Hello,

We supply joint modules to builders of legged and service robots, who fit them at hips and knees. We need a compact robot joint motor module with its drive electronics inside, 500 a year.

The output must give 18 N m continuously and 45 N m for a few seconds, and reach 150 rpm at 18 N m. It runs from a 48 V battery and may draw 360 W in continuous duty. It carries 10 kg at its flange, and a stumble can put 100 N m on it across the axis. It turns without end stops.

With the power off, a person must be able to push the limb aside by hand; no holding brake is wanted. The module must know its output angle when switched on, without a homing move. Play at the output should stay under half a degree.

Please stay within 160 mm diameter, 60 mm length and 2.5 kg, without the mating plugs. Power and CAN, with a separate stop line, must unplug at the side, since both ends are taken.

The moving link has a 14 mm centring spigot, 1 mm high, and twelve M4 bolts on a 54.5 mm circle, at 15, 45, 75 and 105 degrees in each third. They stand 12 mm out of the link. The fixed link is an aluminium plate, 250 x 250 x 6 mm, against the opposite end. Its sixteen M4 bolts pass through the module on a 133 mm circle, at 20, 40, 50 and 70 degrees in each quarter.

The robots work indoors in dry air up to 40 °C, with ordinary dust.

We understand that you turn, mill, grind, cut gears, bend sheet and print plastics, and that you buy in castings, mouldings, forgings, stampings, heat treatment, coatings, bearings, magnets, windings and assembled boards.

Regards

## Design

**What the limb asks of the joint**

150 rpm is 15.7 rad/s, so 18 N m is 283 W at the flange. That leaves 77 W of the 360 W for losses. The 45 N m peak sizes teeth, pins and keys, and the 100 N m across the axis sizes the output bearing. The 133 mm bolt circle sets the drum: 4.2 mm holes need metal outside them, and a 140 mm outside leaves 1.4 mm.

**Fitting motor and gears into 60 mm**

A direct drive would be easiest to push by hand. At 14 kPa of continuous air-gap shear and the largest gap radius that fits inside the fixed link's bolts, about 57 mm, it needs 18 / (2π x 0.057² x 14,000) = 63 mm of stack. That alone is longer than the module may be.

A high-ratio reducer allows a small motor, but the rotor inertia felt at the limb grows with the ratio squared: 50:1 multiplies it by 69 against 6:1. I take one planetary stage of 6:1.

With an inner-rotor motor the gears would sit behind the motor. The winding is 16.7 mm long and the planet cage 13.7 mm, so in series the module grows from 52.3 to 66 mm. An outer rotor leaves the stator's bore free, and the gears go there.

**A motor with a hole in it**

The stator has 36 teeth, 110 mm outside and 82 mm bore, with 34 laminations of 0.35 mm. The rotor has 42 magnets over a 0.5 mm gap. Many poles keep the steel yoke thin: half a 7 mm magnet at about 1 T puts 1.4 T into a 2.5 mm wall.

With 13 turns a tooth I estimate 0.5 N m per ampere, still to be tested. Through 6:1 at 95%, 7 A gives 20 N m. At 18 A, with 12% lost to saturation, it gives 45.1 N m. At 900 rpm the back-EMF of a phase peaks at 0.5 x 94.2 / 3 x √2 = 22 V, against at most 48 / √3 = 27.7 V from the bridge. With the winding's own drop I reckon on 24 V of a usable 26 V.

**Gears inside an aluminium boss**

The sun has 20 teeth, the planets 40 and the ring 100, at module 0.7. At peak each planet pin carries 45 / (3 x 0.021) = 714 N, and each mesh half of that. Bending at the sun's teeth is 357 / (9.8 x 0.7 x 0.32) = 163 MPa. Sun and planets are case-hardened 16MnCr5, and the planets run on needle bearings over hardened 6 mm pins. A carrier plate supports the pins' far ends and keeps the planets on.

The ring gear is shrunk into the front plate's boss with 0.07 mm. Aluminium outgrows steel by about 0.0009 mm per kelvin on 78 mm, so the grip is gone after 78 K. Four dogs in slots then carry the torque, and retaining compound holds the ring axially. A cover with a 0.25 mm gap round the rotor hub keeps grease from motor and board.

**Holding 100 N m across the axis**

Two slim ball bearings of 70 mm bore are 20 mm wide together and take the length to 64 mm. One crossed roller bearing, 70 x 86 x 8, does the work: 2 x 100 / 0.078 = 2.6 kN against its 5.98 kN rating. Eighteen M2.5 screws clamp its outer ring; the tilt adds 4 x 100 / (18 x 0.0908) = 245 N to the worst one, against 2 kN of preload.

The carrier is C45 steel, so that it grows with the inner ring. The output disc clamps that ring. Each carrier's journal is faced 0.025 mm shorter than its own ring, so disc and carrier meet under the screws. The 12 mm link bolts pass the 6.3 mm disc and grip 5.7 mm of carrier thread.

**Two angles, one board**

An encoder on the rotor alone leaves six possible output positions at switch-on. A 3 mm rod from the carrier therefore runs through the hollow sun and holds a magnet in front of the board. A second chip reads a magnet ring on the rotor hub for commutation. The rotor runs in a 688 bearing in the carrier and a 6803 in an inner plate. A wave washer presses it back with 20 N.

**Leads round a turning rotor**

The stator sits on the front plate and the board in the housing, with the rotor between them. A plug joined by hand would need a long loop beside the rotor. Instead, three phase and two thermistor leads run outward in front of the rotor to five bullet contacts, which couple as the housing closes. Two dowels enter 14 mm before home and the contacts only 4.6 mm, so the pins never do the aligning.

The supply socket has two 7 A contacts for each pole; a smaller one carries CAN and the stop line. Both screw into a flat on the drum's side.

**Getting the heat out**

Stator heat passes through the boss and front plate to the housing and the fixed link. The transistors lie over a shelf inside the fins, with a 1 mm pad squeezed to 0.8 mm. I estimate 57 W of loss at rated load, with the winding 50 K above the air when the link plate is fitted. Current is cut back at a winding temperature of 110 °C.

**Five hundred a year, mostly from bar**

Housing, front plate, disc and inner plate are turned and milled from 6061. A die casting would still need its seats, threads and joint faces machined, and 500 a year does not repay the die. Deep corners take 5 mm radii for a stout cutter. Bearing seat and ring gear seat are bored in one chucking. Laminations, at 17,000 a year, are stamped. The rotor disc is 7075 for its keyway, the sun is hobbed and the ring broached. Bearings, magnets, pins, screws and connectors are bought.

**Order of assembly and service**

The ring gear is shrunk in first; stator and gear cover follow. The carrier, with planets and output bearing, enters from the front and is clamped, then the disc goes on. The rotor is lowered from behind on three M3 threads and turned into mesh; the output magnet is bonded last. The housing, with board and inner plate fitted, closes over it with twelve screws.

Those screws also open it for service, and the contacts part by themselves. Stator and ring gear are bonded and are replaced with the front plate. Carrier and output bearing stay a pair.

**Check against the brief**

- Size: met. 52.3 mm long of 60, and 143 mm of 160 in diameter about the axis, over sockets and dust plug.
- Mass: 2.0 to 2.2 kg estimated against 2.5 kg; to be weighed.
- 18 N m at 150 rpm: to be tested; 20 N m calculated. Below 48 x 24 / 26 = 44 V the speed falls short; the buyer must name the battery's lowest voltage, which may call for fewer turns.
- 45 N m: to be tested. 45.1 N m leaves no margin. If the motor gives less, the stack must grow; 7.7 mm of length are free.
- 360 W: 283 + 57 = 340 W by estimate; to be tested.
- 10 kg: met at the flange, with 98 N on a bearing rated 5.98 kN. Continuous torque holds it only to 18 / 98 = 0.18 m from the axis.
- 100 N m across the axis: bearing and clamp hold. The front plate is 2.3 mm thick under the lead slot, where a rough 13.5 N/mm x 9 mm x 6 / 2.3² gives 138 MPa against 240 MPa yield; the notch at the slot's edge is still to be worked out, and the plate to be tested.
- Endless turning: met; no cable crosses the joint.
- Pushing by hand: to be tested.
- Angle at switch-on: given by the output encoder; to be tested with the board.
- Play: the teeth give 0.08 / 21 rad = 0.22 degrees; to be tested with the bearings.
- Link patterns and side connections: met; holes on 54.5 and 133 mm at the given angles, a 14 mm recess 1.5 mm deep, both sockets on the side.
- CAN and stop line: to be tested with the board.
- 40 °C: the winding should reach 90 °C on the link plate; to be tested. In free air the current will be cut back. Even on the plate the case reaches about 40 + 36 = 76 °C, which can burn a hand that pushes the limb; a guard or a lower load is open with the buyer.
- Dust: to be tested. The output has a labyrinth and a sealed bearing, but no rubbing seal at the disc's edge.
- 500 a year: the processes suit it; not costed.

Two more points are my own trade-offs. The supply contacts are rated 14 A together, and peaks of 17 A could overheat them, so the controller holds the supply current to 14 A. That costs speed at peak torque: 14 A at 48 V is 672 W, which at 45 N m keeps the joint below 672 / 45 = 14.9 rad/s, or 143 rpm, even before losses. The housing's cooling grooves are only 0.6 mm deep and leave 0.8 mm over the link bolt holes; at 1 mm deep they would leave 0.4 mm, too little over holes drilled that long.

design.py (build123d, millimetres) builds the pieces and their assembly, and ends with product, the parts list, where each made piece names the folder of its shop programs. Its other words: bodies: what moves as one, the first standing still; joins: how the copies of a body hold; joints: a tree, each at 0 in the pose drawn; flexible: thin and springy; couples: gears, screws, belts and cables; cables: drawn only; order: each copy with the way it comes from, and how far; show: about six seconds of the product at work; stands: false if it is held, hung or bolted down; mounted: what a wall, door or bench holds; planet: wheels on a carrier; part_of: the larger machine; in_place: wound, tied or threaded where it sits; yearly: how many are made in a year; spec: the ratings, loads, sizes and flows of such a product; drives: what moves each axis; tools: tool points with their payload; tolerances: datums, sizes and fits that matter, by piece. Part 1 of 2:

FILE: design.py
"""Flat robot joint motor module: outer-rotor motor, 6:1 planetary stage, two encoders and driver in one drum.

Pieces on the axis are built in the module's frame: z runs along the axis from the front plate's outer face to the
back, +y is up, and angles are counted from +x.
"""
import math

from build123d import *


# ---- Drum
OD, LENGTH, PLATE_T = 140, 43, 5
EDGE, LEAD_IN = 0.4, 0.3  # broken outer edges; chamfers at fits
SLIP = 0.04  # play of a pilot, off the shaft
BOLT_CIRCLE, BOLT_HOLE = 133, 4.2  # M4 link bolts, close clearance
BOLT_ANGLES = [a + 90 * k for k in range(4) for a in (20, 40, 50, 70)]
RIM_SCREW_ANGLES = list(range(15, 360, 30))
RIM_CBORE, RIM_CBORE_DEPTH = 5.2, 2.5
DOWEL_CIRCLE, DOWEL_ANGLES, DOWEL_D = 131, (80, 100), 2
RIM_SCREW_L = 8
DOWEL_L, DOWEL_Z, DOWEL_GUIDE = 18, 1, 0.1  # they reach 14 into the housing, with this play, and guide it before contacts or bearing meet
PIN_PRESS, DOWEL_PRESS, DOWEL_PLAY = 0.02, 0.02, 0.02  # of an h6 pin and an m6 dowel that are pressed in; of one that slides or is bonded
BEARING_PRESS, BEARING_BOND = 0.01, 0.02  # N6 bore round an outer ring; play under an inner ring on aluminium, which grows when hot
BEARING_SLIP, JOURNAL_SLIP = 0.02, 0.01  # G6 or G7 bore and g5 or g6 shaft of a ring that slides on
CLEARANCE = {2.5: 2.7, 3: 3.2}  # ISO 273 fine
PITCH = {2.5: 0.45, 3: 0.5, 4: 0.7}  # ISO 261 coarse
CSK, CAP_HEAD = 2.24, 2.5  # ISO 10642 head, in screw diameters; height of an ISO 4762 M2.5 head

# ---- Housing
GROOVE_Z, GROOVE_PITCH, GROOVES, GROOVE_W, GROOVE_DEPTH = 10.2, 3.3, 4, 1, 0.6
FLAT_Z, TOP_FLAT, SIDE_FLAT, WINDOW_ANGLE = 22.3, 68.2, 69.1, 120
FLATS = [(TOP_FLAT, 90), (SIDE_FLAT, WINDOW_ANGLE)]
SLOTS, SLOT_W, SLOT_PITCH, SLOT_END, SLOT_DEPTH = 13, 3.4, 4.9, -34.4, 6
BRIDGE = (-57, -61)  # left standing in the middle slot
NOTCH_R, NOTCH_SLOTS = 63, (3, 5)  # the fins between these slots are cut back for the two lowest bolts
BACK_BORE_ANGLES = [a for a in RIM_SCREW_ANGLES if a not in (255, 285)]
BACK_BORE_DEPTH = 16
BORE, SEAT_D, SEAT_Z, LEDGE_Z = 126, 125, 25, 28.6
CAVITY_D, CAVITY_CORNER, FLOOR_Z = 123, 5, 41
LUG_CIRCLE, LUG_D, LUG_ANGLES = 117, 8, (30, 150, 270)
SINK_EDGE, SINK_Z = -30, 35.8  # shelf inside the fins
CHANNEL_W, CHANNEL_LEDGE, CHANNEL_FROM, CHANNEL_TO, CHANNEL_Z = 26, 2, 47, 66.8, 33  # way of the motor leads
RIM_THREAD, LUG_THREAD, POST_THREAD, DOWEL_DEPTH = 6.5, 5.7, 5, 15
WINDOW_D, WINDOW_T, WINDOW_Z = 16, 1.1, 32
WINDOW_HOLE, WINDOW_STEM, WINDOW_GLUE = 12, 4, 0.1
TAIL_W, TAIL_FROM, TAIL_Z, RADIAL_DEPTH = 34, 44, 41.8, 9.7  # room of the sockets' tails; depth of the holes across

# ---- Panel sockets, push-pull with crimp contacts, to the sizes of LEMO EGG.0B.304 and EGG.00.304
SOCKET_X, SOCKET_WALL = 9.5, 1
SOCKETS = {  # thread, pitch, flange, its thickness, bore, length behind the flange, contact, contacts' circle
    "Supply": (9, 0.6, 10, 1.2, 7, 19.5, 0.7, 2.8),
    "Bus": (7, 0.5, 8, 1, 5, 14.5, 0.5, 1.8)}
SOCKET_THREAD_L, SOCKET_RECESS, SOCKET_DEEP = 7, 3, 7
CAP_D, CAP_T, CAP_KNOB, CAP_H = 7.6, 0.3, 2.6, 1.4  # dust plug in the supply socket
CAP_STEM, CAP_PRESS = 3, 0.1

# ---- Output disc
DISC_D, DISC_Z, DISC_GAP = 100, -9.3, 0.8
RECESS_D, RECESS_DEPTH = 14, 1.5
OUTPUT_CIRCLE, TRACK_W, TRACK_DEPTH = 54.5, 7, 0.2
OUTPUT_HOLE_ANGLES = [a + 120 * k for k in range(3) for a in (15, 45, 75, 105)]
OUTPUT_SCREW_ANGLES = [a + 120 * k for k in range(3) for a in (30, 60, 90)]
OUTPUT_ANGLE = 12
SKIRT_D, HOLLOW_Z = 98, -7.5
PILOT_D, PILOT_L, PILOT_DEPTH, PIN_SOCKET, PIN_SOCKET_DEPTH = 20, 2, 2.4, 6.1, 3.3

# ---- Output bearing, RA 7008 size, and its clamp ring
XR_BORE, XR_OD, XR_W, XR_Z, XR_SHOULDER = 70, 86, 8, -3, 74
XR_BACK = XR_Z + XR_W
CLAMP_NIP = 0.15  # the outer seat is this much shorter than the ring, which is made up to 0.12 narrow
JOURNAL_NIP = 0.025  # each carrier's journal is faced this much shorter than its own inner ring as measured: the disc seats on the carrier, and the flange springs by it
SEAT_FACE, CARRIER_FLANGE = XR_Z + CLAMP_NIP, XR_BACK - JOURNAL_NIP
# Eighteen M2.5 at 2 kN keep 18 kN on the outer ring, which holds it shut up to the bearing's own 380 N m of tilt.
CLAMP_OD, CLAMP_ID, CLAMP_T, CLAMP_CBORE = 97.2, 80.5, XR_W / 2, 4.7
CLAMP_CIRCLE, CLAMP_SCREWS, CLAMP_SCREW_L, CLAMP_THREAD = 90.8, 18, 6, 5.1
CLAMP_HEAD_Z = XR_Z - CLAMP_T + CAP_HEAD
CLAMP_ANGLES = [(k + 0.5) * 360 / CLAMP_SCREWS for k in range(CLAMP_SCREWS)]

# ---- Planetary stage
MODULE, SUN_TEETH, PLANET_TEETH, BACKLASH = 0.7, 20, 40, 0.04
RING_TEETH = SUN_TEETH + 2 * PLANET_TEETH
RATIO = 1 + RING_TEETH / SUN_TEETH
PLANET_R, PLANET_ANGLES = MODULE * (SUN_TEETH + PLANET_TEETH) / 2, (0, 120, 240)
GEAR_Z, GEAR_W, PLANET_W = 7, 10, 9.8
GEAR_BACK = GEAR_Z + GEAR_W
RING_OD, RING_PRESS = 78, 0.07
DOGS, DOG_W, DOG_PLAY, DOG_H, DOG_BORE, DOG_ROOT, DOG_LEAD = 4, 8, 0.12, 2.3, 73, 0.8, 0.6
NEEDLE_BEARING_BORE, NEEDLE_BEARING_OD, NEEDLE_BEARING_L = 6, 10, 9  # HK0609
NEEDLE_BEARING_NEEDLE, NEEDLE_BEARING_N, NEEDLE_BEARING_WALL = 1.5, 12, 0.5
PIN_D, PIN_L, WASHER_OD, WASHER_T = NEEDLE_BEARING_BORE, 26, 12, 0.5  # h6 under the needles; DIN 988
CARRIER_BACK, LEG_TOP = GEAR_Z - WASHER_T, GEAR_BACK + WASHER_T
CAGE_D, LEG_INNER_D, PLANET_ROOM, LEG_CORNER, CAGE_T, CAGE_BORE = 67, 30, 31, 1.5, 2.7, 24
LEG_ANGLES, LEG_SCREW_R, LEG_DOWEL_R, LEG_DOWEL_D, LEG_DOWEL_L = (60, 180, 300), 22, 29, 3, 8
OUTPUT_SCREW_L, OUTPUT_THREAD, LEG_SCREW_L, LEG_THREAD, LEG_DOWEL_DEPTH = 12, 6.8, 8, 6.1, 5.5
FRONT_BEARING, FRONT_BEARING_Z = (8, 10.6, 16, 5), 0.5  # 688: bore, inner ring, outside, width
REAR_BEARING, REAR_BEARING_Z = (17, 19.9, 26, 5), 25  # 6803
SUN_BORE, SUN_COLLAR, SUN_SEAT, SUN_PRESS, SUN_BACK, SUN_END = 4, 10, 10, 0.025, 18, 28
WAVE_OD, WAVE_ID, WAVE_T, WAVE_H = 15.6, 12.8, 0.2, 0.9  # 1.88 high when free; its 20 N hold the rotor back against the inner plate's lip
WAVE_Z = FRONT_BEARING_Z - WAVE_H
SUN_TIP, SUN_LEAD = WAVE_Z + 0.4, 0.6  # the tip stops on the carrier in a knock; chamfer of the teeth's leading ends
KEY_W, KEY_L, KEY_Z, KEY_SHAFT, KEY_HUB = 3, 8, 23, 1.8, 1.4  # DIN 6885 A 3 x 3

# ---- Front plate's bosses
FRONT_BOSS_D, RELIEF_D, RELIEF_DEPTH = CLAMP_OD, 81, 0.6
SHOULDER_D, WEB_Z, SPIGOT_ID, SPIGOT_L, LEAD_SLOT_Z = 90, 4.3, 122.5, 1.5, 2.3
BOSS_END, UNDERCUT_W, UNDERCUT_DEPTH = 19.5, 1.3, 0.2
STATOR_GLUE = 0.14  # as turned; the ring gear swells the boss by 0.06
STATOR_KEY_R, STATOR_KEY_ANGLE, STATOR_KEYWAY, STATOR_KEY = 42.6, 45, 4.8, 4.6  # a round nose on each lamination lies in a groove of the boss

# ---- Gear cover, which keeps the grease in: sealed to the boss, with a gap seal round the rotor's hub
COVER_OD, COVER_Z, COVER_T, COVER_FRONT, COVER_ROOM, COVER_COLLAR, COVER_GAP = 83, 20.7, 1, 18.2, 70, 22.4, 0.25

# ---- Motor: 36 slots, 42 poles
STATOR_BORE, STATOR_OD, STATOR_Z, LAMINATIONS, LAMINATION_T, VARNISH = 82, 110, 7.2, 34, 0.35, 0.005
STACK = LAMINATIONS * (LAMINATION_T + VARNISH) - VARNISH
STATOR_TEETH, TOOTH_W, BACK_IRON_D, SHOE_D, SLOT_MOUTH, PUNCH_R = 36, 4, 89, 107.6, 2, 0.3
# Wire of 0.96 over its enamel, on 0.2 of epoxy: eight turns along the tooth, and five nested on them where the slot is wide.
COIL_FROM, COIL_STEP, COIL_TO = 45.5, 48.2, 53.4
COIL_SIDES, COIL_ENDS = (1.2, 2), (1.4, 2.3)  # of one layer and of two: in the slot, and round the stack's ends, where the turns cross and bulge
COIL_FRONT = STATOR_Z - COIL_ENDS[1]
POLES, AIR_GAP, MAGNET_T, MAGNET_ARC, MAGNET_L, MAGNET_GLUE = 42, 0.5, 2.5, 7, 12, 0.02
YOKE_ID = STATOR_OD + 2 * (AIR_GAP + MAGNET_T)
YOKE_OD, YOKE_Z, YOKE_END, YOKE_PRESS = 121, STATOR_Z - 0.5, 23, 0.08
ROTOR_WEB_Z, ROTOR_BACK, ROTOR_RIM_ID, ROTOR_HUB_D = 22.6, 24.6, 112, 19.5
MAGNET_SEAT_W, MAGNET_SEAT_Z = 7.2, STATOR_Z + MAGNET_L
ROTOR_WINDOWS, ROTOR_WINDOW_ID, ROTOR_WINDOW_OD, ROTOR_SPOKE, ROTOR_CORNER = 6, 44, 100, 12, 5
JACK_CIRCLE, JACK_ANGLES, JACK_THREAD = 78, (0, 120, 240), 3  # the rotor is lowered and drawn by these threads, over the end of the boss

# ---- Inner plate and encoders
INNER_T, INNER_HUB_D, INNER_LIP_D, INNER_LIP_T, INNER_SCREW_L = 3, 31, 23.4, 1.5, 8
INNER_Z = LEDGE_Z - INNER_T
INNER_DISC_D, ARM_W, ARM_T, ARM_D, FOOT_ID, FOOT_ARC, ARM_CORNER = 40, 16, 4.5, 107, 109, 34, 5
LIP_Z = REAR_BEARING_Z + REAR_BEARING[3]
INNER_END = LIP_Z + INNER_LIP_T
CODE_RING, CODE_Z, CODE_GLUE = (20, 15, 1.5), LIP_Z + 0.1, 0.06  # outside, bore, thickness
MAGNET_FACE = CODE_Z + CODE_RING[2]
CODE_R = CODE_RING[0] / 2 + 0.5  # the rotor's chip: just outside the ring's edge, the field is as strong across the track as along it
ROD_D, ROD_SEAT, ROD_PRESS, ROD_SEAT_L, ROD_MAGNET = 3, 2.5, 0.02, 4.5, (4, 1.5, 2)
ROD_Z = WAVE_Z

# ---- Driver board, as seen from the motor, so that its x is the module's -x
BOARD_D, BOARD_T, BOARD_Z, BOARD_NOTCH_W, BOARD_NOTCH_Y, BOARD_CORNER = 107, 1.6, 35, 36, 34, 2
POST_XY, POST_D, POST_SCREW_L = 34, 7, 6
POSTS = [(sx * POST_XY, sy * POST_XY) for sx in (1, -1) for sy in (1, -1)]
PAD_W, PAD_H, PAD_Y, PAD_T = 56, 13, -37.5, 1
MOTOR_SOCKET, MOTOR_PIN_PITCH = (-35, -27.5), 3.5  # middle pin
SUPPLY_SOCKET, SUPPLY_PIN_PITCH = (10, 20.8), 5  # between the pins
MOTOR_PINS, SUPPLY_PINS, AMASS_PIN, AMASS_HOLE = (-MOTOR_PIN_PITCH, 0, MOTOR_PIN_PITCH), (-SUPPLY_PIN_PITCH / 2, SUPPLY_PIN_PITCH / 2), 1.6, 1.9
AMASS_BODY, AMASS_H, AMASS_PLUG = (4.1, 13.2), 5.2, 5  # from the pins; height; length of the plug's grip
BUS_HEADER, SENSOR_HEADER, GH_PITCH, GH_BODY, GH_H, GH_PLUG = (-10, 30.5), (-34, 5), 1.25, (-1.6, 2.45), 4.25, 2.5
PLUG_PRESS = 0.04
PHASE_WIRE, SUPPLY_WIRE, SIGNAL_WIRE = 2, 1.3, 0.8  # over the PTFE of AWG 16, 22 and 28
LOOP_Y = 28  # the sockets' leads lie in a loop behind the board, down to here

# ---- Motor coupling: five bullet contacts in two like blocks, which mate as the housing closes
# A contact is soldered to its lead in the open; it then drops onto a ledge in its block, the lead through a slot, and silicone lets it float.
CONTACT_X, CONTACT_PITCH, CONTACTS, CONTACT_D, CONTACT_FLOAT = 64.1, 4, 5, 2.7, 0.2
CONTACT_LANES = [(k - CONTACTS // 2) * CONTACT_PITCH for k in range(CONTACTS)]
PHASE_LANES, SENSOR_LANES = CONTACT_LANES[2::-1], CONTACT_LANES[3:]
BULLET_D, BULLET_L, BULLET_BODY, BULLET_BORE, BULLET_SLIT, CUP_D, CUP_L = 2, 5.5, 8.7, 5.2, 0.3, 2.1, 2.6
BLOCK_FACE, BLOCK_L, BLOCK_PLAY, BLOCK_GAP, BLOCK_LEDGE, BLOCK_LEAD = -2.5, 10, 0.15, 0.3, 1, 0.6
BLOCK_Z = LEAD_SLOT_Z + BLOCK_L + BLOCK_GAP  # of the one in the housing
PIN_TAIL, SOCKET_TAIL = LEAD_SLOT_Z + BLOCK_LEDGE, BLOCK_Z + BLOCK_L - BLOCK_LEDGE
LEAD_Z = PIN_TAIL + PHASE_WIRE / 2


def polar(r, angle):
    return r * math.cos(math.radians(angle)), r * math.sin(math.radians(angle))


def circle_of(d, angles, z=0):
    return [(*polar(d / 2, a), z) for a in angles]


def chamfered(points):
    """Corners (r, z) of a profile; a third number is that corner's chamfer."""
    out = []
    for before, (r, z, *cut), after in zip(points[-1:] + points[:-1], points, points[1:] + points[:1]):
        for to in (before, after) if cut else ():
            share = cut[0] / math.hypot(to[0] - r, to[1] - z)
            out.append((r + (to[0] - r) * share, z + (to[1] - z) * share))
        out += [] if cut else [(r, z)]
    return out


def section(*points):
    """Half section of a turned piece."""
    with BuildSketch(Plane.XZ) as half:
        with BuildLine():
            Polyline(*chamfered(list(points)), close=True)
        make_face()
    return half.sketch


def ring_section(bore, outside, z0, z1, cut=LEAD_IN):
    return section((bore / 2, z0, cut), (outside / 2, z0, cut), (outside / 2, z1, cut), (bore / 2, z1, cut))


def drilled_depth(size, thread):
    """Full-diameter depth of the tap drill under a blind thread."""
    return thread + 1.6 * PITCH[size]


def blind_hole(d, depth, core=None, core_depth=None):
    """Cutter for a blind hole that runs from z = 0 to +z and ends in the point of a 140 degree drill."""
    core, core_depth = core or d, core_depth or depth
    steps = [(d / 2, depth), (core / 2, depth)] if core < d else []
    with BuildPart(mode=Mode.PRIVATE) as hole:
        revolve(section((0, 0), (d / 2, 0), *steps, (core / 2, core_depth), (0, core_depth + core / 2 * math.tan(math.radians(20)))), Axis.Z)
    return hole.part


def tapped_hole(size, thread):
    return blind_hole(size, thread, size - PITCH[size], drilled_depth(size, thread))


def reamed_hole(d, depth, fit):
    return blind_hole(d + fit, depth, d - 0.2, depth + 0.6)


def countersunk_hole(d, top, depth):
    """Cutter for a through hole from z = 0 to +z with a 90 degree mouth."""
    with BuildPart(mode=Mode.PRIVATE) as hole:
        revolve(section((0, 0), (top / 2, 0), (d / 2, (top - d) / 2), (d / 2, depth), (0, depth)), Axis.Z)
    return hole.part


def facing_front(places):
    return [Location(p, (180, 0, 0)) for p in places]


def flank(teeth, thickness, inner, outer):
    """Radius and half angle at three points of a 20 degree involute; thickness is taken on the pitch circle."""
    pitch = MODULE * teeth / 2
    base = pitch * math.cos(math.radians(20))
    involute = lambda r: math.sqrt((r / base) ** 2 - 1) - math.acos(base / r)
    start = max(inner, base)
    return [(r, math.degrees(thickness / 2 / pitch + involute(pitch) - involute(r))) for r in (start, pitch, outer)]


def gear_outline(teeth, inside=False):
    """A wheel with a tooth on +x, or the room inside a ring gear with a gap there."""
    pitch = MODULE * teeth / 2
    root, tip = (pitch - MODULE, pitch + 1.25 * MODULE) if inside else (pitch - 1.25 * MODULE, pitch + MODULE)
    side = flank(teeth, math.pi * MODULE / 2 + (BACKLASH if inside else -BACKLASH), root, tip)
    rise, fall = ([polar(r, way * half) for r, half in side] for way in (-1, 1))
    following = 360 / teeth - side[0][1]
    foot = [polar(root, side[0][1]), polar(root, following)]
    with BuildLine() as tooth:
        ThreePointArc(*rise)
        Line(rise[-1], fall[-1])
        ThreePointArc(*fall)
        Polyline(*([fall[0], *foot, polar(side[0][0], following)] if side[0][0] > root else foot))
    with BuildSketch() as outline:
        make_face([edge.rotate(Axis.Z, 360 * k / teeth) for k in range(teeth) for edge in tooth.edges()])
    return outline.sketch


def corners_at(sketch, *radii):
    return [v for v in sketch.vertices() if any(abs(math.hypot(v.X, v.Y) - r) < 1e-3 for r in radii) and abs(v.Y) > 1e-6]


# ---------------------------------------------------------------- Fixed link

def cavity_outline(to=None):
    """The housing's room behind the ledge; to: its lower edge, where the heat sink's shelf begins."""
    with BuildSketch() as room:
        Circle(CAVITY_D / 2)
        with Locations(*circle_of(LUG_CIRCLE, LUG_ANGLES)):
            Circle(LUG_D / 2, mode=Mode.SUBTRACT)
        if to is not None:
            with Locations((0, to)):
                Rectangle(OD, OD, align=(Align.CENTER, Align.MAX), mode=Mode.SUBTRACT)
        fillet(corners_at(room, CAVITY_D / 2), CAVITY_CORNER)
    return room.sketch


def tail_room():
    with BuildSketch() as room:
        Circle(CAVITY_D / 2)
        with Locations((0, TAIL_FROM)):
            Rectangle(TAIL_W, OD, align=(Align.CENTER, Align.MIN), mode=Mode.INTERSECT)
        fillet(room.vertices(), CAVITY_CORNER)
    return room.sketch


def channel_outline(ledge=0):
    with BuildSketch() as channel:
        with Locations(((CHANNEL_FROM + CHANNEL_TO) / 2, 0)):
            RectangleRounded(CHANNEL_TO - CHANNEL_FROM, CHANNEL_W - 2 * ledge, CAVITY_CORNER)
    return channel.sketch


def slot_spans():
    """x, upper end and lower end of each slot of the heat sink."""
    out, beyond = [], -OD / 2 - SLOT_W
    for k in range(-(SLOTS // 2), SLOTS // 2 + 1):
        out += [(k * SLOT_PITCH, SLOT_END, beyond)] if k else [(0, SLOT_END, BRIDGE[0]), (0, BRIDGE[1], beyond)]
    return out


def make_housing():
    with BuildPart() as housing:
        revolve(section((BORE / 2, PLATE_T, LEAD_IN), (OD / 2, PLATE_T), (OD / 2, LENGTH, EDGE), (0, LENGTH), (0, LEDGE_Z),
                        (SEAT_D / 2, LEDGE_Z), (SEAT_D / 2, SEAT_Z), (BORE / 2, SEAT_Z - (BORE - SEAT_D) / 2)), Axis.Z)
        with BuildSketch(Plane.XZ):  # cooling grooves round the motor
            with Locations(*[(OD / 2, GROOVE_Z + k * GROOVE_PITCH) for k in range(GROOVES)]):
                SlotOverall(2 * GROOVE_DEPTH, GROOVE_W)
        revolve(axis=Axis.Z, mode=Mode.SUBTRACT)
        extrude(Plane.XY.offset(LEDGE_Z) * cavity_outline(), SINK_Z - LEDGE_Z, mode=Mode.SUBTRACT)
        extrude(Plane.XY.offset(SINK_Z) * cavity_outline(SINK_EDGE), FLOOR_Z - SINK_Z, mode=Mode.SUBTRACT)
        extrude(Plane.XY.offset(FLOOR_Z) * tail_room(), TAIL_Z - FLOOR_Z, dir=(0, 0, 1), mode=Mode.SUBTRACT)
        extrude(Plane.XY.offset(PLATE_T) * channel_outline(), BLOCK_Z + BLOCK_L - PLATE_T, mode=Mode.SUBTRACT)
        extrude(Plane.XY.offset(PLATE_T) * channel_outline(CHANNEL_LEDGE), CHANNEL_Z - PLATE_T, mode=Mode.SUBTRACT)
        with BuildSketch(Plane.XY.offset(BOARD_Z)):  # posts of the board
            with Locations(*POSTS):
                Circle(POST_D / 2)
        extrude(amount=FLOOR_Z - BOARD_Z)
        for distance, angle in FLATS:  # for the sockets and the window
            flat = section((distance, FLAT_Z), (OD, FLAT_Z), (OD, LENGTH), (distance - EDGE, LENGTH), (distance, LENGTH - EDGE))
            extrude(Rot(0, 0, angle) * flat, OD / 4, both=True, mode=Mode.SUBTRACT)
        with BuildSketch(Plane.XY.offset(LENGTH - SLOT_DEPTH)):  # heat sink
            for side in (1, -1):
                with Locations((side * sum(NOTCH_SLOTS) / 2 * SLOT_PITCH, -OD / 2)):
                    Rectangle((NOTCH_SLOTS[1] - NOTCH_SLOTS[0]) * SLOT_PITCH, OD / 2)
            Circle(NOTCH_R, mode=Mode.SUBTRACT)
            for x, upper, lower in slot_spans():
                with Locations((x, (upper + lower) / 2)):
                    SlotOverall(upper - lower, SLOT_W, rotation=90)
        extrude(amount=SLOT_DEPTH, mode=Mode.SUBTRACT)
        with BuildSketch(Plane.XY.offset(PLATE_T)):  # link bolts
            with Locations(*circle_of(BOLT_CIRCLE, BOLT_ANGLES)):
                Circle(BOLT_HOLE / 2)
        extrude(amount=LENGTH, mode=Mode.SUBTRACT)
        for places, cutter in ((facing_front(circle_of(BOLT_CIRCLE, BACK_BORE_ANGLES, LENGTH)), blind_hole(BOLT_HOLE, BACK_BORE_DEPTH)),
                               (circle_of(BOLT_CIRCLE, RIM_SCREW_ANGLES, PLATE_T), tapped_hole(2.5, RIM_THREAD)),
                               (circle_of(DOWEL_CIRCLE, DOWEL_ANGLES, PLATE_T), blind_hole(DOWEL_D + DOWEL_GUIDE, DOWEL_DEPTH)),
                               (circle_of(DOWEL_CIRCLE, DOWEL_ANGLES, PLATE_T), countersunk_hole(DOWEL_D, DOWEL_D + DOWEL_GUIDE + 2 * LEAD_IN, 1)),
                               (circle_of(LUG_CIRCLE, LUG_ANGLES, LEDGE_Z), tapped_hole(2.5, LUG_THREAD)),
                               ([(x, y, BOARD_Z) for x, y in POSTS], tapped_hole(2.5, POST_THREAD))):
            with Locations(*places):
                add(cutter, mode=Mode.SUBTRACT)
        for plane, d in ((WINDOW_AT, WINDOW_HOLE), *((SOCKET_AT[name], thread) for name, (thread, *_) in SOCKETS.items())):
            with BuildSketch(plane):
                Circle(d / 2)
            extrude(amount=-RADIAL_DEPTH, mode=Mode.SUBTRACT)
    return housing.part


WINDOW_AT = Plane((*polar(SIDE_FLAT, WINDOW_ANGLE), WINDOW_Z), x_dir=(0, 0, 1), z_dir=(*polar(1, WINDOW_ANGLE), 0))
SOCKET_AT = {name: Plane((x, TOP_FLAT, LENGTH - SOCKET_WALL - SOCKETS[name][0] / 2), x_dir=(1, 0, 0), z_dir=(0, 1, 0)) for name, x in (("Supply", -SOCKET_X), ("Bus", SOCKET_X))}


def make_front_plate():
    seat, stator_seat, spigot = (XR_OD + BEARING_SLIP) / 2, (STATOR_BORE - STATOR_GLUE) / 2, (BORE - SLIP) / 2
    with BuildPart() as plate:
        revolve(section((seat, SEAT_FACE, LEAD_IN), (FRONT_BOSS_D / 2, SEAT_FACE, LEAD_IN), (FRONT_BOSS_D / 2, 0), (OD / 2, 0, EDGE), (OD / 2, PLATE_T),
                        (spigot, PLATE_T), (spigot, PLATE_T + SPIGOT_L, LEAD_IN), (SPIGOT_ID / 2, PLATE_T + SPIGOT_L), (SPIGOT_ID / 2, WEB_Z),
                        (SHOULDER_D / 2, WEB_Z), (SHOULDER_D / 2, STATOR_Z), (stator_seat - UNDERCUT_DEPTH, STATOR_Z),
                        (stator_seat - UNDERCUT_DEPTH, STATOR_Z + UNDERCUT_W), (stator_seat, STATOR_Z + UNDERCUT_W), (stator_seat, BOSS_END, LEAD_IN),
                        (DOG_BORE / 2, BOSS_END), (DOG_BORE / 2, GEAR_BACK), (RING_OD / 2 + UNDERCUT_DEPTH, GEAR_BACK),
                        (RING_OD / 2 + UNDERCUT_DEPTH, GEAR_BACK - UNDERCUT_W), (RING_OD / 2, GEAR_BACK - UNDERCUT_W), (RING_OD / 2, XR_BACK + RELIEF_DEPTH, LEAD_IN),
                        (RELIEF_D / 2, XR_BACK + RELIEF_DEPTH), (RELIEF_D / 2, XR_BACK), (seat, XR_BACK)), Axis.Z)
        with BuildSketch(Plane.XY.offset(GEAR_BACK - LEAD_IN)):  # slots for the ring gear's dogs
            with PolarLocations(RING_OD / 2, DOGS):
                Rectangle(DOG_W, DOG_W)
        extrude(amount=BOSS_END - GEAR_BACK + LEAD_IN, mode=Mode.SUBTRACT)
        with BuildSketch(Plane.XY.offset(STATOR_Z)):  # groove that clocks the stator
            with Locations(polar(STATOR_KEY_R, STATOR_KEY_ANGLE)):
                Circle(STATOR_KEYWAY / 2)
        extrude(amount=BOSS_END - STATOR_Z, mode=Mode.SUBTRACT)
        extrude(Plane.XY.offset(LEAD_SLOT_Z) * channel_outline(), PLATE_T, mode=Mode.SUBTRACT)
        with BuildSketch():
            with Locations(*circle_of(BOLT_CIRCLE, RIM_SCREW_ANGLES)):
                Circle(RIM_CBORE / 2)
        extrude(amount=RIM_CBORE_DEPTH, mode=Mode.SUBTRACT)
        for places, cutter in ((circle_of(BOLT_CIRCLE, BOLT_ANGLES), countersunk_hole(BOLT_HOLE, BOLT_HOLE + EDGE, PLATE_T)),
                               (circle_of(BOLT_CIRCLE, RIM_SCREW_ANGLES), blind_hole(CLEARANCE[2.5], PLATE_T)),
                               (circle_of(DOWEL_CIRCLE, DOWEL_ANGLES), countersunk_hole(DOWEL_D + DOWEL_PLAY, DOWEL_D + EDGE, PLATE_T)),
                               (facing_front(circle_of(DOWEL_CIRCLE, DOWEL_ANGLES, PLATE_T)), countersunk_hole(DOWEL_D + DOWEL_PLAY, DOWEL_D + EDGE, PLATE_T)),
                               (circle_of(CLAMP_CIRCLE, CLAMP_ANGLES, SEAT_FACE), tapped_hole(2.5, CLAMP_THREAD))):
            with Locations(*places):
                add(cutter, mode=Mode.SUBTRACT)
    return plate.part


def make_clamp_ring():
    with BuildPart() as ring:
        revolve(ring_section(CLAMP_ID, CLAMP_OD, XR_Z - CLAMP_T, XR_Z, 0.2), Axis.Z)
        with Locations(*facing_front(circle_of(CLAMP_CIRCLE, CLAMP_ANGLES, XR_Z - CLAMP_T))):
            CounterBoreHole(CLEARANCE[2.5] / 2, CLAMP_CBORE / 2, CAP_HEAD)
    return ring.part


def make_ring_gear():
    outside, top = (RING_OD + RING_PRESS) / 2, GEAR_BACK + DOG_H
    with BuildPart() as ring:
        revolve(section((0, GEAR_Z), (outside, GEAR_Z, LEAD_IN), (outside, top, LEAD_IN), (DOG_BORE / 2, top), (DOG_BORE / 2, GEAR_BACK), (0, GEAR_BACK)), Axis.Z)
        fillet(ring.edges().filter_by(GeomType.CIRCLE).filter_by_position(Axis.Z, GEAR_BACK - 0.1, GEAR_BACK + 0.1), DOG_ROOT)
        with BuildSketch(Plane.XY.offset(GEAR_BACK)):  # the rim is cut away between the dogs
            Circle(RING_OD)
            with PolarLocations(RING_OD / 2, DOGS):
                Rectangle(DOG_W, DOG_W - DOG_PLAY, mode=Mode.SUBTRACT)
        extrude(amount=DOG_H, mode=Mode.SUBTRACT)
        chamfer(ring.edges().filter_by(GeomType.LINE).group_by(Axis.Z)[-1], DOG_LEAD)
        extrude(Plane.XY.offset(GEAR_Z) * gear_outline(RING_TEETH, inside=True), GEAR_W + DOG_H, dir=(0, 0, 1), mode=Mode.SUBTRACT)
    return ring.part


def make_gear_cover():
    bore, pilot, back = ROTOR_HUB_D / 2 + COVER_GAP, (DOG_BORE - SLIP) / 2, COVER_Z + COVER_T
    with BuildPart() as cover:
        revolve(section((bore, COVER_FRONT), (COVER_COLLAR / 2, COVER_FRONT), (COVER_COLLAR / 2, COVER_Z), (COVER_ROOM / 2, COVER_Z), (COVER_ROOM / 2, COVER_FRONT),
                        (pilot, COVER_FRONT, LEAD_IN), (pilot, BOSS_END), (COVER_OD / 2, BOSS_END), (COVER_OD / 2, back, LEAD_IN), (bore, back, LEAD_IN)), Axis.Z)
    return cover.part


def stator_slot():
    """Corners of the slot that lies on +x, from one side of its mouth round to the other."""
    half_pitch = 180 / STATOR_TEETH
    on_tooth = lambda r: polar(r, half_pitch - math.degrees(math.asin(TOOTH_W / 2 / r)))
    side = [(STATOR_OD / 2 + 1, SLOT_MOUTH / 2), (SHOE_D / 2 + 0.4, SLOT_MOUTH / 2), on_tooth(SHOE_D / 2 - 0.3), on_tooth(BACK_IRON_D / 2)]
    return side + [(x, -y) for x, y in reversed(side)]


def stator_bore():
    with BuildSketch() as bore:
        Circle(STATOR_BORE / 2)
        with Locations(polar(STATOR_KEY_R, STATOR_KEY_ANGLE)):
            Circle(STATOR_KEY / 2, mode=Mode.SUBTRACT)
    return bore.sketch


def make_lamination():
    with BuildSketch() as slot:
        with BuildLine():
            Polyline(*stator_slot(), close=True)
        make_face()
        fillet(slot.vertices().group_by(Axis.X)[0], 2 * PUNCH_R)
    with BuildPart() as lamination:
        with BuildSketch():
            Circle(STATOR_OD / 2)
            add(stator_bore(), mode=Mode.SUBTRACT)
            with PolarLocations(0, STATOR_TEETH):
                add(slot.sketch, mode=Mode.SUBTRACT)
        extrude(amount=LAMINATION_T, dir=(0, 0, 1))
    return lamination.part


def make_winding():
    with BuildPart() as coil:
        for start, side, end in zip((COIL_FROM, COIL_STEP), COIL_SIDES, COIL_ENDS):
            with BuildSketch(Plane.YZ.offset(start)):
                with Locations((0, STATOR_Z + STACK / 2)):
                    RectangleRounded(TOOTH_W + 2 * side, STACK + 2 * end, side)
                    Rectangle(TOOTH_W, STACK, mode=Mode.SUBTRACT)
            extrude(amount=COIL_TO - start)
    with BuildPart() as winding:
        with PolarLocations(0, STATOR_TEETH, 180 / STATOR_TEETH):
            add(coil.part)
        with BuildSketch(Plane.XY.offset(COIL_FRONT + 0.1)):  # crossovers from coil to coil, on the single layer
            Circle(COIL_STEP - 0.2)
            Circle(COIL_FROM + 0.3, mode=Mode.SUBTRACT)
        extrude(amount=COIL_ENDS[1] - COIL_ENDS[0])
        with BuildSketch(Plane.XY.offset(PIN_TAIL)):  # the three ends, tied and sleeved
            with Locations((COIL_FROM + 4.5, PHASE_LANES[1])):
                Rectangle(3, 2 * CONTACT_PITCH + PHASE_WIRE)
        extrude(amount=COIL_FRONT + 1.2 - PIN_TAIL)
    return winding.part


def make_thermistor():
    with BuildPart() as sensor:
        Box(3, 1.8, 1.2, align=(Align.CENTER, Align.CENTER, Align.MAX))
    return sensor.part


def block_outline():
    """The outer end of the leads' channel, with the row of contacts on x = 0."""
    with BuildSketch() as outline:
        add(Pos(-CONTACT_X, 0) * channel_outline())
        offset(amount=-BLOCK_PLAY)
        split(bisect_by=Plane.YZ.offset(BLOCK_FACE))
    return outline.sketch


def make_contact_block():
    with BuildPart() as block:
        extrude(block_outline(), BLOCK_L, dir=(0, 0, 1))
        chamfer(block.edges().group_by(Axis.Z)[-1].filter_by(lambda edge: edge.center().X > BLOCK_FACE + 0.1), BLOCK_LEAD)
        with Locations(*[(0, y, BLOCK_L) for y in CONTACT_LANES]):
            CounterBoreHole(CUP_D / 2, CONTACT_D / 2 + CONTACT_FLOAT, BLOCK_L - BLOCK_LEDGE)
        with BuildSketch():  # slots for the leads
            with Locations(*[(0, y) for y in CONTACT_LANES]):
                Rectangle(-2 * BLOCK_FACE, CUP_D, align=(Align.MAX, Align.CENTER))
        extrude(amount=BLOCK_L, mode=Mode.SUBTRACT)
    return block.part


def inner_plate_outline():
    with BuildSketch() as spider:
        Circle((SEAT_D - SLIP) / 2)
        Circle(FOOT_ID / 2, mode=Mode.SUBTRACT)
        for angle in LUG_ANGLES:  # only a foot is left of the rim at each arm
            Polygon((0, 0), polar(OD, angle + FOOT_ARC / 2), polar(OD, angle + 120 - FOOT_ARC / 2), align=None, mode=Mode.SUBTRACT)
        Circle(INNER_DISC_D / 2)
        with PolarLocations(LUG_CIRCLE / 4, 3, LUG_ANGLES[0]):
            Rectangle(LUG_CIRCLE / 2, ARM_W)
        roots = [v for v in corners_at(spider, INNER_DISC_D / 2, FOOT_ID / 2) if min(abs(v.X * polar(1, a)[1] - v.Y * polar(1, a)[0]) for a in LUG_ANGLES) < ARM_W / 2 + 0.01]
        fillet(roots, ARM_CORNER)
    return spider.sketch


def make_inner_plate():
    seat, pilot, arm_back = (REAR_BEARING[2] + BEARING_SLIP) / 2, (SEAT_D - SLIP) / 2, INNER_Z + ARM_T
    with BuildPart() as plate:
        revolve(section((seat, INNER_Z, 2 * LEAD_IN), (pilot, INNER_Z), (pilot, LEDGE_Z, LEAD_IN), (ARM_D / 2, LEDGE_Z), (ARM_D / 2, arm_back), (INNER_HUB_D / 2, arm_back),
                        (INNER_HUB_D / 2, INNER_END, LEAD_IN), (INNER_LIP_D / 2, INNER_END), (INNER_LIP_D / 2, LIP_Z), (seat, LIP_Z)), Axis.Z)
        extrude(Plane.XY.offset(INNER_Z) * inner_plate_outline(), INNER_END - INNER_Z, dir=(0, 0, 1), mode=Mode.INTERSECT)
        with Locations(*circle_of(LUG_CIRCLE, LUG_ANGLES, INNER_Z)):
            add(countersunk_hole(CLEARANCE[2.5], CSK * 2.5, INNER_T), mode=Mode.SUBTRACT)
    return plate.part


def make_window():
    stem = (WINDOW_HOLE - WINDOW_GLUE) / 2
    with BuildPart() as window:
        revolve(section((0, WINDOW_T), (WINDOW_D / 2, WINDOW_T, 0.2), (WINDOW_D / 2, 0), (stem, 0), (stem, -WINDOW_STEM, LEAD_IN), (0, -WINDOW_STEM)), Axis.Z)
    return window.part


def board_outline():
    with BuildSketch() as outline:
        Circle(BOARD_D / 2)
        with Locations((0, BOARD_NOTCH_Y)):  # room for the sockets' tails
            Rectangle(BOARD_NOTCH_W, BOARD_D, align=(Align.CENTER, Align.MIN), mode=Mode.SUBTRACT)
        fillet([v for v in outline.vertices() if v.Y > BOARD_NOTCH_Y - 1], BOARD_CORNER)
    return outline.sketch


def make_board():
    with BuildPart() as board:
        extrude(board_outline(), BOARD_T)
        with Locations(*POSTS):
            Hole(CLEARANCE[2.5] / 2)
        with Locations(*[(x + pin, y) for (x, y), pins in ((MOTOR_SOCKET, MOTOR_PINS), (SUPPLY_SOCKET, SUPPLY_PINS)) for pin in pins]):
            Hole(AMASS_HOLE / 2)
    return board.part


def make_thermal_pad():
    with BuildPart() as pad:
        with BuildSketch():
            RectangleRounded(PAD_W, PAD_H, 2)
        extrude(amount=PAD_T)
    return pad.part


# ---------------------------------------------------------------- Output

def make_output_disc():
    track = DISC_Z + TRACK_DEPTH
    with BuildPart() as disc:
        revolve(section((0, DISC_Z + RECESS_DEPTH), (RECESS_D / 2, DISC_Z + RECESS_DEPTH), (RECESS_D / 2, DISC_Z, LEAD_IN), (DISC_D / 2, DISC_Z, LEAD_IN),
                        (DISC_D / 2, -DISC_GAP, 0.2), (SKIRT_D / 2, -DISC_GAP), (SKIRT_D / 2, HOLLOW_Z), (XR_SHOULDER / 2, HOLLOW_Z), (XR_SHOULDER / 2, XR_Z),
                        (PILOT_D / 2, XR_Z, LEAD_IN), (PILOT_D / 2, XR_Z - PILOT_DEPTH), (0, XR_Z - PILOT_DEPTH)), Axis.Z)
        with BuildSketch(Plane.XY.offset(DISC_Z)):  # spot-faced track under the bolts
            Circle((OUTPUT_CIRCLE + TRACK_W) / 2)
            Circle((OUTPUT_CIRCLE - TRACK_W) / 2, mode=Mode.SUBTRACT)
        extrude(amount=TRACK_DEPTH, mode=Mode.SUBTRACT)
        with BuildSketch(Plane.XY.offset(XR_Z)):  # the planet pins clock the disc
            with Locations(*circle_of(2 * PLANET_R, PLANET_ANGLES)):
                Circle(PIN_SOCKET / 2)
        extrude(amount=-PIN_SOCKET_DEPTH, mode=Mode.SUBTRACT)
        with Locations(*circle_of(OUTPUT_CIRCLE, OUTPUT_HOLE_ANGLES, track)):
            add(countersunk_hole(BOLT_HOLE, BOLT_HOLE + 2 * LEAD_IN, XR_Z - track), mode=Mode.SUBTRACT)
        with Locations(*circle_of(OUTPUT_CIRCLE, OUTPUT_SCREW_ANGLES, track)):
            add(countersunk_hole(CLEARANCE[3], CSK * 3, XR_Z - track), mode=Mode.SUBTRACT)
    return disc.part


def leg_outline():
    with BuildSketch() as legs:
        Circle(CAGE_D / 2)
        Circle(LEG_INNER_D / 2, mode=Mode.SUBTRACT)
        with Locations(*circle_of(2 * PLANET_R, PLANET_ANGLES)):
            Circle(PLANET_ROOM / 2, mode=Mode.SUBTRACT)
        fillet(corners_at(legs, CAGE_D / 2, LEG_INNER_D / 2), LEG_CORNER)
    return legs.sketch


def make_carrier():
    """Of steel, so that it grows with the bearing's inner ring."""
    pilot, journal, seat = (PILOT_D - SLIP) / 2, (XR_BORE - JOURNAL_SLIP) / 2, (FRONT_BEARING[2] + BEARING_SLIP) / 2
    with BuildPart() as carrier:
        revolve(section((ROD_SEAT / 2, XR_Z - PILOT_L), (pilot, XR_Z - PILOT_L, LEAD_IN), (pilot, XR_Z), (journal, XR_Z, LEAD_IN), (journal, CARRIER_FLANGE),
                        (XR_SHOULDER / 2, CARRIER_FLANGE), (XR_SHOULDER / 2, CARRIER_BACK), (seat, CARRIER_BACK, LEAD_IN), (seat, WAVE_Z), (ROD_SEAT / 2, WAVE_Z)), Axis.Z)
        extrude(Plane.XY.offset(CARRIER_BACK) * leg_outline(), LEG_TOP - CARRIER_BACK, dir=(0, 0, 1))
        for places, cutter in ((circle_of(OUTPUT_CIRCLE, OUTPUT_HOLE_ANGLES, XR_Z), tapped_hole(4, OUTPUT_THREAD)),
                               (circle_of(OUTPUT_CIRCLE, OUTPUT_SCREW_ANGLES, XR_Z), tapped_hole(3, OUTPUT_THREAD)),
                               (facing_front(circle_of(2 * PLANET_R, PLANET_ANGLES, CARRIER_BACK)), countersunk_hole(PIN_D - PIN_PRESS, PIN_D + 2 * LEAD_IN, CARRIER_BACK - XR_Z)),
                               (facing_front(circle_of(2 * LEG_SCREW_R, LEG_ANGLES, LEG_TOP)), tapped_hole(3, LEG_THREAD)),
                               (facing_front(circle_of(2 * LEG_DOWEL_R, LEG_ANGLES, LEG_TOP)), reamed_hole(LEG_DOWEL_D, LEG_DOWEL_DEPTH, -DOWEL_PRESS))):
            with Locations(*places):
                add(cutter, mode=Mode.SUBTRACT)
    return carrier.part


def make_carrier_plate():
    with BuildPart() as plate:
        revolve(ring_section(CAGE_BORE, CAGE_D, LEG_TOP, LEG_TOP + CAGE_T), Axis.Z)
        for r, angles, d in ((PLANET_R, PLANET_ANGLES, PIN_D), (LEG_DOWEL_R, LEG_ANGLES, LEG_DOWEL_D)):
            with Locations(*circle_of(2 * r, angles, LEG_TOP)):
                add(countersunk_hole(d + DOWEL_PLAY, d + 2 * LEAD_IN, CAGE_T), mode=Mode.SUBTRACT)
        with Locations(*facing_front(circle_of(2 * LEG_SCREW_R, LEG_ANGLES, LEG_TOP + CAGE_T))):
            add(countersunk_hole(CLEARANCE[3], CSK * 3, CAGE_T), mode=Mode.SUBTRACT)
    return plate.part


def make_planet():
    bore = (NEEDLE_BEARING_OD - BEARING_PRESS) / 2
    with BuildPart() as planet:
        extrude(gear_outline(PLANET_TEETH), PLANET_W, dir=(0, 0, 1))
        revolve(section((0, 0), (bore + LEAD_IN, 0), (bore, LEAD_IN), (bore, PLANET_W - LEAD_IN), (bore + LEAD_IN, PLANET_W), (0, PLANET_W)), Axis.Z, mode=Mode.SUBTRACT)
    return planet.part


def make_encoder_rod():
    seat, tip, shoulder = (ROD_SEAT + ROD_PRESS) / 2, (ROD_MAGNET[1] - CODE_GLUE) / 2, MAGNET_FACE - ROD_MAGNET[2]
    with BuildPart() as rod:
        revolve(section((0, ROD_Z - ROD_SEAT_L), (seat, ROD_Z - ROD_SEAT_L, LEAD_IN), (seat, ROD_Z), (ROD_D / 2, ROD_Z), (ROD_D / 2, shoulder), (tip, shoulder),
                        (tip, MAGNET_FACE, LEAD_IN), (0, MAGNET_FACE)), Axis.Z)
    return rod.part


# ---------------------------------------------------------------- Rotor

def make_sun_shaft():
    journal, collar_z, seat, tip = (FRONT_BEARING[0] - JOURNAL_SLIP) / 2, FRONT_BEARING_Z + FRONT_BEARING[3], (SUN_SEAT + SUN_PRESS) / 2, MODULE * (SUN_TEETH / 2 + 1)
    with BuildPart() as sun:
        extrude(Plane.XY.offset(CARRIER_BACK) * gear_outline(SUN_TEETH), SUN_BACK - CARRIER_BACK, dir=(0, 0, 1))
        revolve(section((tip - SUN_LEAD, CARRIER_BACK), (tip + SUN_LEAD, CARRIER_BACK), (tip + SUN_LEAD, CARRIER_BACK + 2 * SUN_LEAD)), Axis.Z, mode=Mode.SUBTRACT)
        revolve(section((0, SUN_TIP), (journal, SUN_TIP, SUN_LEAD), (journal, collar_z), (SUN_COLLAR / 2, collar_z), (SUN_COLLAR / 2, CARRIER_BACK),
                        (seat, CARRIER_BACK + 1), (seat, SUN_END, LEAD_IN), (0, SUN_END)), Axis.Z)
        with Locations((0, 0, SUN_END)):
            Hole(SUN_BORE / 2)
        with BuildSketch(Plane.YZ.offset(SUN_SEAT / 2 - KEY_SHAFT)):
            with Locations((0, KEY_Z)):
                SlotOverall(KEY_L, KEY_W, rotation=90)
        extrude(amount=KEY_W, mode=Mode.SUBTRACT)
    return sun.part


def rotor_windows():
    with BuildSketch() as windows:
        Circle(ROTOR_WINDOW_OD / 2)
        Circle(ROTOR_WINDOW_ID / 2, mode=Mode.SUBTRACT)
        with PolarLocations(ROTOR_WINDOW_OD / 2, ROTOR_WINDOWS):
            Rectangle(ROTOR_WINDOW_OD, ROTOR_SPOKE, mode=Mode.SUBTRACT)
        fillet(windows.vertices(), ROTOR_CORNER)
    return windows.sketch


def make_rotor_disc():
    rim, seat, code_seat = (YOKE_ID + YOKE_PRESS) / 2, (REAR_BEARING[0] - BEARING_BOND) / 2, (CODE_RING[1] - CODE_GLUE) / 2
    with BuildPart() as disc:
        revolve(section((SUN_SEAT / 2, SUN_BACK, LEAD_IN), (ROTOR_HUB_D / 2, SUN_BACK), (ROTOR_HUB_D / 2, ROTOR_WEB_Z), (ROTOR_RIM_ID / 2, ROTOR_WEB_Z),
                        (ROTOR_RIM_ID / 2, SUN_BACK), (rim, SUN_BACK, LEAD_IN), (rim, YOKE_END), (YOKE_OD / 2, YOKE_END), (YOKE_OD / 2, ROTOR_BACK, 0.2),
                        (ROTOR_HUB_D / 2, ROTOR_BACK), (ROTOR_HUB_D / 2, REAR_BEARING_Z), (seat, REAR_BEARING_Z), (seat, CODE_Z, LEAD_IN), (code_seat, CODE_Z),
                        (code_seat, MAGNET_FACE, 0.2), (SUN_SEAT / 2, MAGNET_FACE)), Axis.Z)
        extrude(Plane.XY.offset(ROTOR_WEB_Z) * rotor_windows(), ROTOR_BACK - ROTOR_WEB_Z, dir=(0, 0, 1), mode=Mode.SUBTRACT)
        with Locations(*circle_of(JACK_CIRCLE, JACK_ANGLES, ROTOR_BACK)):
            Hole(JACK_THREAD / 2)
        with BuildSketch(Plane.XY.offset(SUN_BACK)):  # the fingers between these seats space the magnets and take their torque
            with PolarLocations(YOKE_ID / 2, POLES):
                Rectangle(MAGNET_SEAT_W, MAGNET_SEAT_W)
        extrude(amount=MAGNET_SEAT_Z - SUN_BACK, mode=Mode.SUBTRACT)
        with BuildSketch(Plane.XY.offset(SUN_BACK)):  # keyway, DIN 6885
            Rectangle(SUN_SEAT / 2 + KEY_HUB, KEY_W, align=(Align.MIN, Align.CENTER))
        extrude(amount=MAGNET_FACE - SUN_BACK, mode=Mode.SUBTRACT)
    return disc.part


def make_rotor_yoke():
    with BuildPart() as yoke:
        revolve(ring_section(YOKE_ID, YOKE_OD, YOKE_Z, YOKE_END), Axis.Z)
    return yoke.part


def make_rotor_magnet():
    with BuildPart() as magnet:
        inner, outer = YOKE_ID / 2 - MAGNET_T, YOKE_ID / 2 - MAGNET_GLUE
        revolve(section((inner, STATOR_Z), (outer, STATOR_Z), (outer, STATOR_Z + MAGNET_L), (inner, STATOR_Z + MAGNET_L)), Axis.Z, MAGNET_ARC)
    return magnet.part


# ---------------------------------------------------------------- Standard parts

def make_ring(bore, outside, width, cut=0.1):
    with BuildPart() as ring:
        revolve(ring_section(bore, outside, 0, width, cut), Axis.Z)
    return ring.part


def make_bearing_ring(size, outer):
    bore, between, outside, width = size
    with BuildPart() as ring:
        if outer:
            revolve(section((between / 2 + 0.05, 0), (outside / 2, 0, LEAD_IN), (outside / 2, width, LEAD_IN), (between / 2 + 0.05, width)), Axis.Z)
        else:
            revolve(section((bore / 2, 0, LEAD_IN), (between / 2, 0), (between / 2, width), (bore / 2, width, LEAD_IN)), Axis.Z)
    return ring.part

def make_crossed_roller_ring(outer):
    pitch, roller, middle = (XR_BORE + XR_OD) / 4, 2.1, XR_W / 2
    with BuildPart() as ring:
        if outer:  # the V is the rollers' track
            r = pitch + 0.25
            revolve(section((r, 0), (XR_OD / 2, 0, EDGE), (XR_OD / 2, XR_W, EDGE), (r, XR_W), (r, middle + roller), (r + roller, middle), (r, middle - roller)), Axis.Z)
        else:
            r = pitch - 0.25
            revolve(section((XR_BORE / 2, 0, EDGE), (r, 0), (r, middle - roller), (pitch, middle - roller), (pitch + roller, middle), (pitch, middle + roller),
                            (r, middle + roller), (r, XR_W), (XR_BORE / 2, XR_W, EDGE)), Axis.Z)
    return ring.part


def make_needle_bearing_cup():
    with BuildPart() as cup:
        Cylinder(NEEDLE_BEARING_OD / 2, NEEDLE_BEARING_L)
        fillet(cup.edges().filter_by(GeomType.CIRCLE), 0.8 * NEEDLE_BEARING_WALL)  # drawn and rolled over
        Cylinder(NEEDLE_BEARING_OD / 2 - NEEDLE_BEARING_WALL, NEEDLE_BEARING_L - 2 * NEEDLE_BEARING_WALL, mode=Mode.SUBTRACT)
        Cylinder(NEEDLE_BEARING_BORE / 2 + 0.2 * NEEDLE_BEARING_NEEDLE, NEEDLE_BEARING_L, mode=Mode.SUBTRACT)  # the lips keep the cage in
    return Pos(0, 0, NEEDLE_BEARING_L / 2) * cup.part


def make_needle_bearing_needles():
    middle, room = (NEEDLE_BEARING_BORE + NEEDLE_BEARING_NEEDLE) / 2, NEEDLE_BEARING_L - 2 * NEEDLE_BEARING_WALL
    with BuildPart() as needles:
        Cylinder(middle + 0.25 * NEEDLE_BEARING_NEEDLE, room - 0.2)  # the cage
        Cylinder(middle - 0.2 * NEEDLE_BEARING_NEEDLE, room, mode=Mode.SUBTRACT)
        with PolarLocations(middle, NEEDLE_BEARING_N):
            Cylinder(NEEDLE_BEARING_NEEDLE / 2 - 0.01, room - 0.4 * NEEDLE_BEARING_NEEDLE - 0.6)
    return Pos(0, 0, NEEDLE_BEARING_L / 2) * needles.part


def make_wave_washer():
    wave = (WAVE_H - WAVE_T) / 2
    edge = lambda d: Edge.make_spline([(*polar(d / 2, a), wave + wave * math.cos(math.radians(3 * a))) for a in range(0, 360, 10)], periodic=True)
    with BuildPart() as washer:
        extrude(Face.make_surface_from_curves(edge(WAVE_ID), edge(WAVE_OD)), amount=WAVE_T, dir=(0, 0, 1))
    return washer.part


def make_pin(d, length):
    with BuildPart() as pin:
        revolve(section((0, 0), (d / 2, 0, 0.08 * d), (d / 2, length, 0.08 * d), (0, length)), Axis.Z)
    return pin.part


def make_key():
    with BuildPart() as key:
        with BuildSketch(Plane.YZ):
            SlotOverall(KEY_L, KEY_W, rotation=90)
        extrude(amount=KEY_W)
    return key.part


def make_cap_screw(length):
    """ISO 4762 M2.5."""
    with BuildPart() as screw:
        revolve(section((0, -length), (1.25, -length, 0.3), (1.25, 0), (2.25, 0), (2.25, CAP_HEAD, 0.25), (0, CAP_HEAD)), Axis.Z)
        with BuildSketch(Plane.XY.offset(CAP_HEAD)):
            RegularPolygon(1, 6, major_radius=False)
        extrude(amount=-1.4, mode=Mode.SUBTRACT)
    return screw.part


def make_countersunk_screw(d, length):
    """ISO 10642."""
    head = CSK * d / 2
    with BuildPart() as screw:
        revolve(section((0, -length), (d / 2, -length, 0.1 * d), (d / 2, d / 2 - head), (head, 0), (0, 0)), Axis.Z)
        with BuildSketch():
            RegularPolygon({2.5: 1.5, 3: 2}[d] / 2, 6, major_radius=False)
        extrude(amount=-0.44 * d, mode=Mode.SUBTRACT)
    return screw.part


def socket_poles(name):
    return [polar(SOCKETS[name][-1] / 2, angle) for angle in range(45, 360, 90)]


def make_socket_shell(name):
    thread, _, flange, flange_t, bore, length, *_ = SOCKETS[name]
    body = thread / 2 - 0.5
    with BuildPart() as shell:
        revolve(section((bore / 2, -length), (body, -length), (body, -SOCKET_THREAD_L), (thread / 2, -SOCKET_THREAD_L, EDGE), (thread / 2, 0),
                        (flange / 2, 0), (flange / 2, flange_t, 0.7), (bore / 2, flange_t)), Axis.Z)
        with Locations((0, bore / 2)):  # keyway for the insert and the plug, and for the dummy plug that screws the socket in
            Box(1, 0.4, 3 * length, mode=Mode.SUBTRACT)
    return shell.part


def make_socket_insert(name):
    *_, bore, length, contact, _ = SOCKETS[name]
    nose = bore / 2 - 0.6
    with BuildPart() as insert:
        revolve(section((0, -length), (bore / 2, -length), (bore / 2, -SOCKET_DEEP), (nose, -SOCKET_DEEP), (nose, -SOCKET_RECESS, 0.2), (0, -SOCKET_RECESS)), Axis.Z)
        with Locations((0, bore / 2, -length)):  # key
            Box(1, 0.4, 3, align=(Align.CENTER, Align.CENTER, Align.MIN))
        with BuildSketch(Plane.XY.offset(-SOCKET_RECESS)):
            with Locations(*socket_poles(name)):
                Circle(contact / 2)
        extrude(amount=SOCKET_RECESS - SOCKET_DEEP, mode=Mode.SUBTRACT)
    return insert.part


def make_dust_plug():
    _, _, _, seat, bore, *_ = SOCKETS["Supply"]
    stem = (bore + CAP_PRESS) / 2
    with BuildPart() as plug:
        revolve(section((0, seat - CAP_STEM), (stem, seat - CAP_STEM, EDGE), (stem, seat), (CAP_D / 2, seat), (CAP_D / 2, seat + CAP_T), (CAP_KNOB / 2 + EDGE, seat + 2 * CAP_T),
                        (CAP_KNOB / 2, seat + CAP_H, 0.2), (0, seat + CAP_H)), Axis.Z)
    return plug.part


def make_contact(pin):
    """Bullet contact, with its solder cup on z = 0; the cup is open toward -x."""
    body, bore, nose = CONTACT_D / 2, BULLET_D / 2, (BULLET_D + PLUG_PRESS) / 2
    end = [(nose, BULLET_BODY), (nose, BULLET_BODY + BULLET_L, 0.6), (0, BULLET_BODY + BULLET_L)] if pin else [(bore, BULLET_BODY, 0.2), (bore, BULLET_BODY - BULLET_BORE), (0, BULLET_BODY - BULLET_BORE)]
    with BuildPart() as contact:
        revolve(section((0, CUP_L), (CUP_D / 2, CUP_L), (CUP_D / 2, 0), (body, 0), (body, BULLET_BODY), *end), Axis.Z)
        Box(CONTACT_D, PHASE_WIRE, PHASE_WIRE, align=(Align.MAX, Align.CENTER, Align.MIN), mode=Mode.SUBTRACT)
        if pin:  # slit into four leaves, which spring
            with BuildSketch(Plane.XY.offset(BULLET_BODY + 0.5)):
                Rectangle(CONTACT_D, BULLET_SLIT)
                Rectangle(BULLET_SLIT, CONTACT_D)
            extrude(amount=BULLET_L, mode=Mode.SUBTRACT)
    return contact.part


def plug_nose(width, height):
    """Section of a keyed plug: one corner is cut."""
    with BuildSketch() as nose:
        Rectangle(width, height)
        chamfer(nose.vertices().group_by(Axis.Y)[-1].sort_by(Axis.X)[-1], 0.8)
    return nose.sketch


def make_header(width, body, height, nose, pins):
    """Board socket that lies on z = 0 with its mouth toward +y."""
    with BuildPart() as header:
        with Locations((0, body[0], 0)):
            Box(width, body[1] - body[0], height, align=(Align.CENTER, Align.MIN, Align.MIN))
        extrude(Plane((0, body[1], height / 2), x_dir=(1, 0, 0), z_dir=(0, -1, 0)) * plug_nose(nose, height - 1.2), (body[1] - body[0]) * 0.7, mode=Mode.SUBTRACT)
        for x in pins:  # bent down through the board
            with Locations((x, 0, (height + AMASS_PIN) / 2)):
                Cylinder(AMASS_PIN / 2, (height + AMASS_PIN) / 2 + BOARD_T + 0.6, align=(Align.CENTER, Align.CENTER, Align.MAX))
                Box(AMASS_PIN - 0.4, body[0] + 0.5, AMASS_PIN, align=(Align.CENTER, Align.MIN, Align.MAX))
    return header.part


def make_plug(grip, body, height, nose):
    with BuildPart() as plug:
        extrude(Plane((0, body[1], height / 2), x_dir=(1, 0, 0), z_dir=(0, -1, 0)) * plug_nose(nose + PLUG_PRESS, height - 1.2), (body[1] - body[0]) * 0.7)
        with Locations((0, body[1], height / 2)):
            Box(nose + 0.6, grip, height - 0.6, align=(Align.CENTER, Align.MIN, Align.CENTER))
    return plug.part


# ---------------------------------------------------------------- Assembly

MODULE_AT = Location(Plane((0, 0, OD / 2), x_dir=(0, 1, 0), z_dir=(1, 0, 0)))
OUTPUT_AT = MODULE_AT * Rot(0, 0, OUTPUT_ANGLE)
ROTOR_AT = MODULE_AT * Rot(0, 0, RATIO * OUTPUT_ANGLE + 180 / SUN_TEETH)
BOARD_AT = MODULE_AT * Pos(0, 0, BOARD_Z) * Rot(0, 180, 0)
PIN_AT = [OUTPUT_AT * Pos(*p) for p in circle_of(2 * PLANET_R, PLANET_ANGLES)]
PLANET_AT = [at * Rot(0, 0, a - (OUTPUT_ANGLE + a) * RING_TEETH / PLANET_TEETH) for at, a in zip(PIN_AT, PLANET_ANGLES)]
HEAD_FRONT = Rot(180, 0, 0)
CONNECTORS = {  # place on the board, width, body, height, width of the plug's nose, length of its grip, pins through the board
    "Motor": (Pos(*MOTOR_SOCKET, BOARD_T), 12, AMASS_BODY, AMASS_H, 10.6, AMASS_PLUG, MOTOR_PINS),
    "Supply": (Pos(*SUPPLY_SOCKET, BOARD_T), 10.2, AMASS_BODY, AMASS_H, 8.8, AMASS_PLUG, SUPPLY_PINS),
    "Bus": (Pos(*BUS_HEADER, BOARD_T), 8.25, GH_BODY, GH_H, 5.6, GH_PLUG, ()),
    "Sensor": (Pos(*SENSOR_HEADER, BOARD_T) * Rot(0, 0, 90), 5.75, GH_BODY, GH_H, 3.1, GH_PLUG, ())}

if __name__ == "__main__":
    header = {name: BOARD_AT * at * make_header(w, body, h, nose, pins) for name, (at, w, body, h, nose, grip, pins) in CONNECTORS.items()}
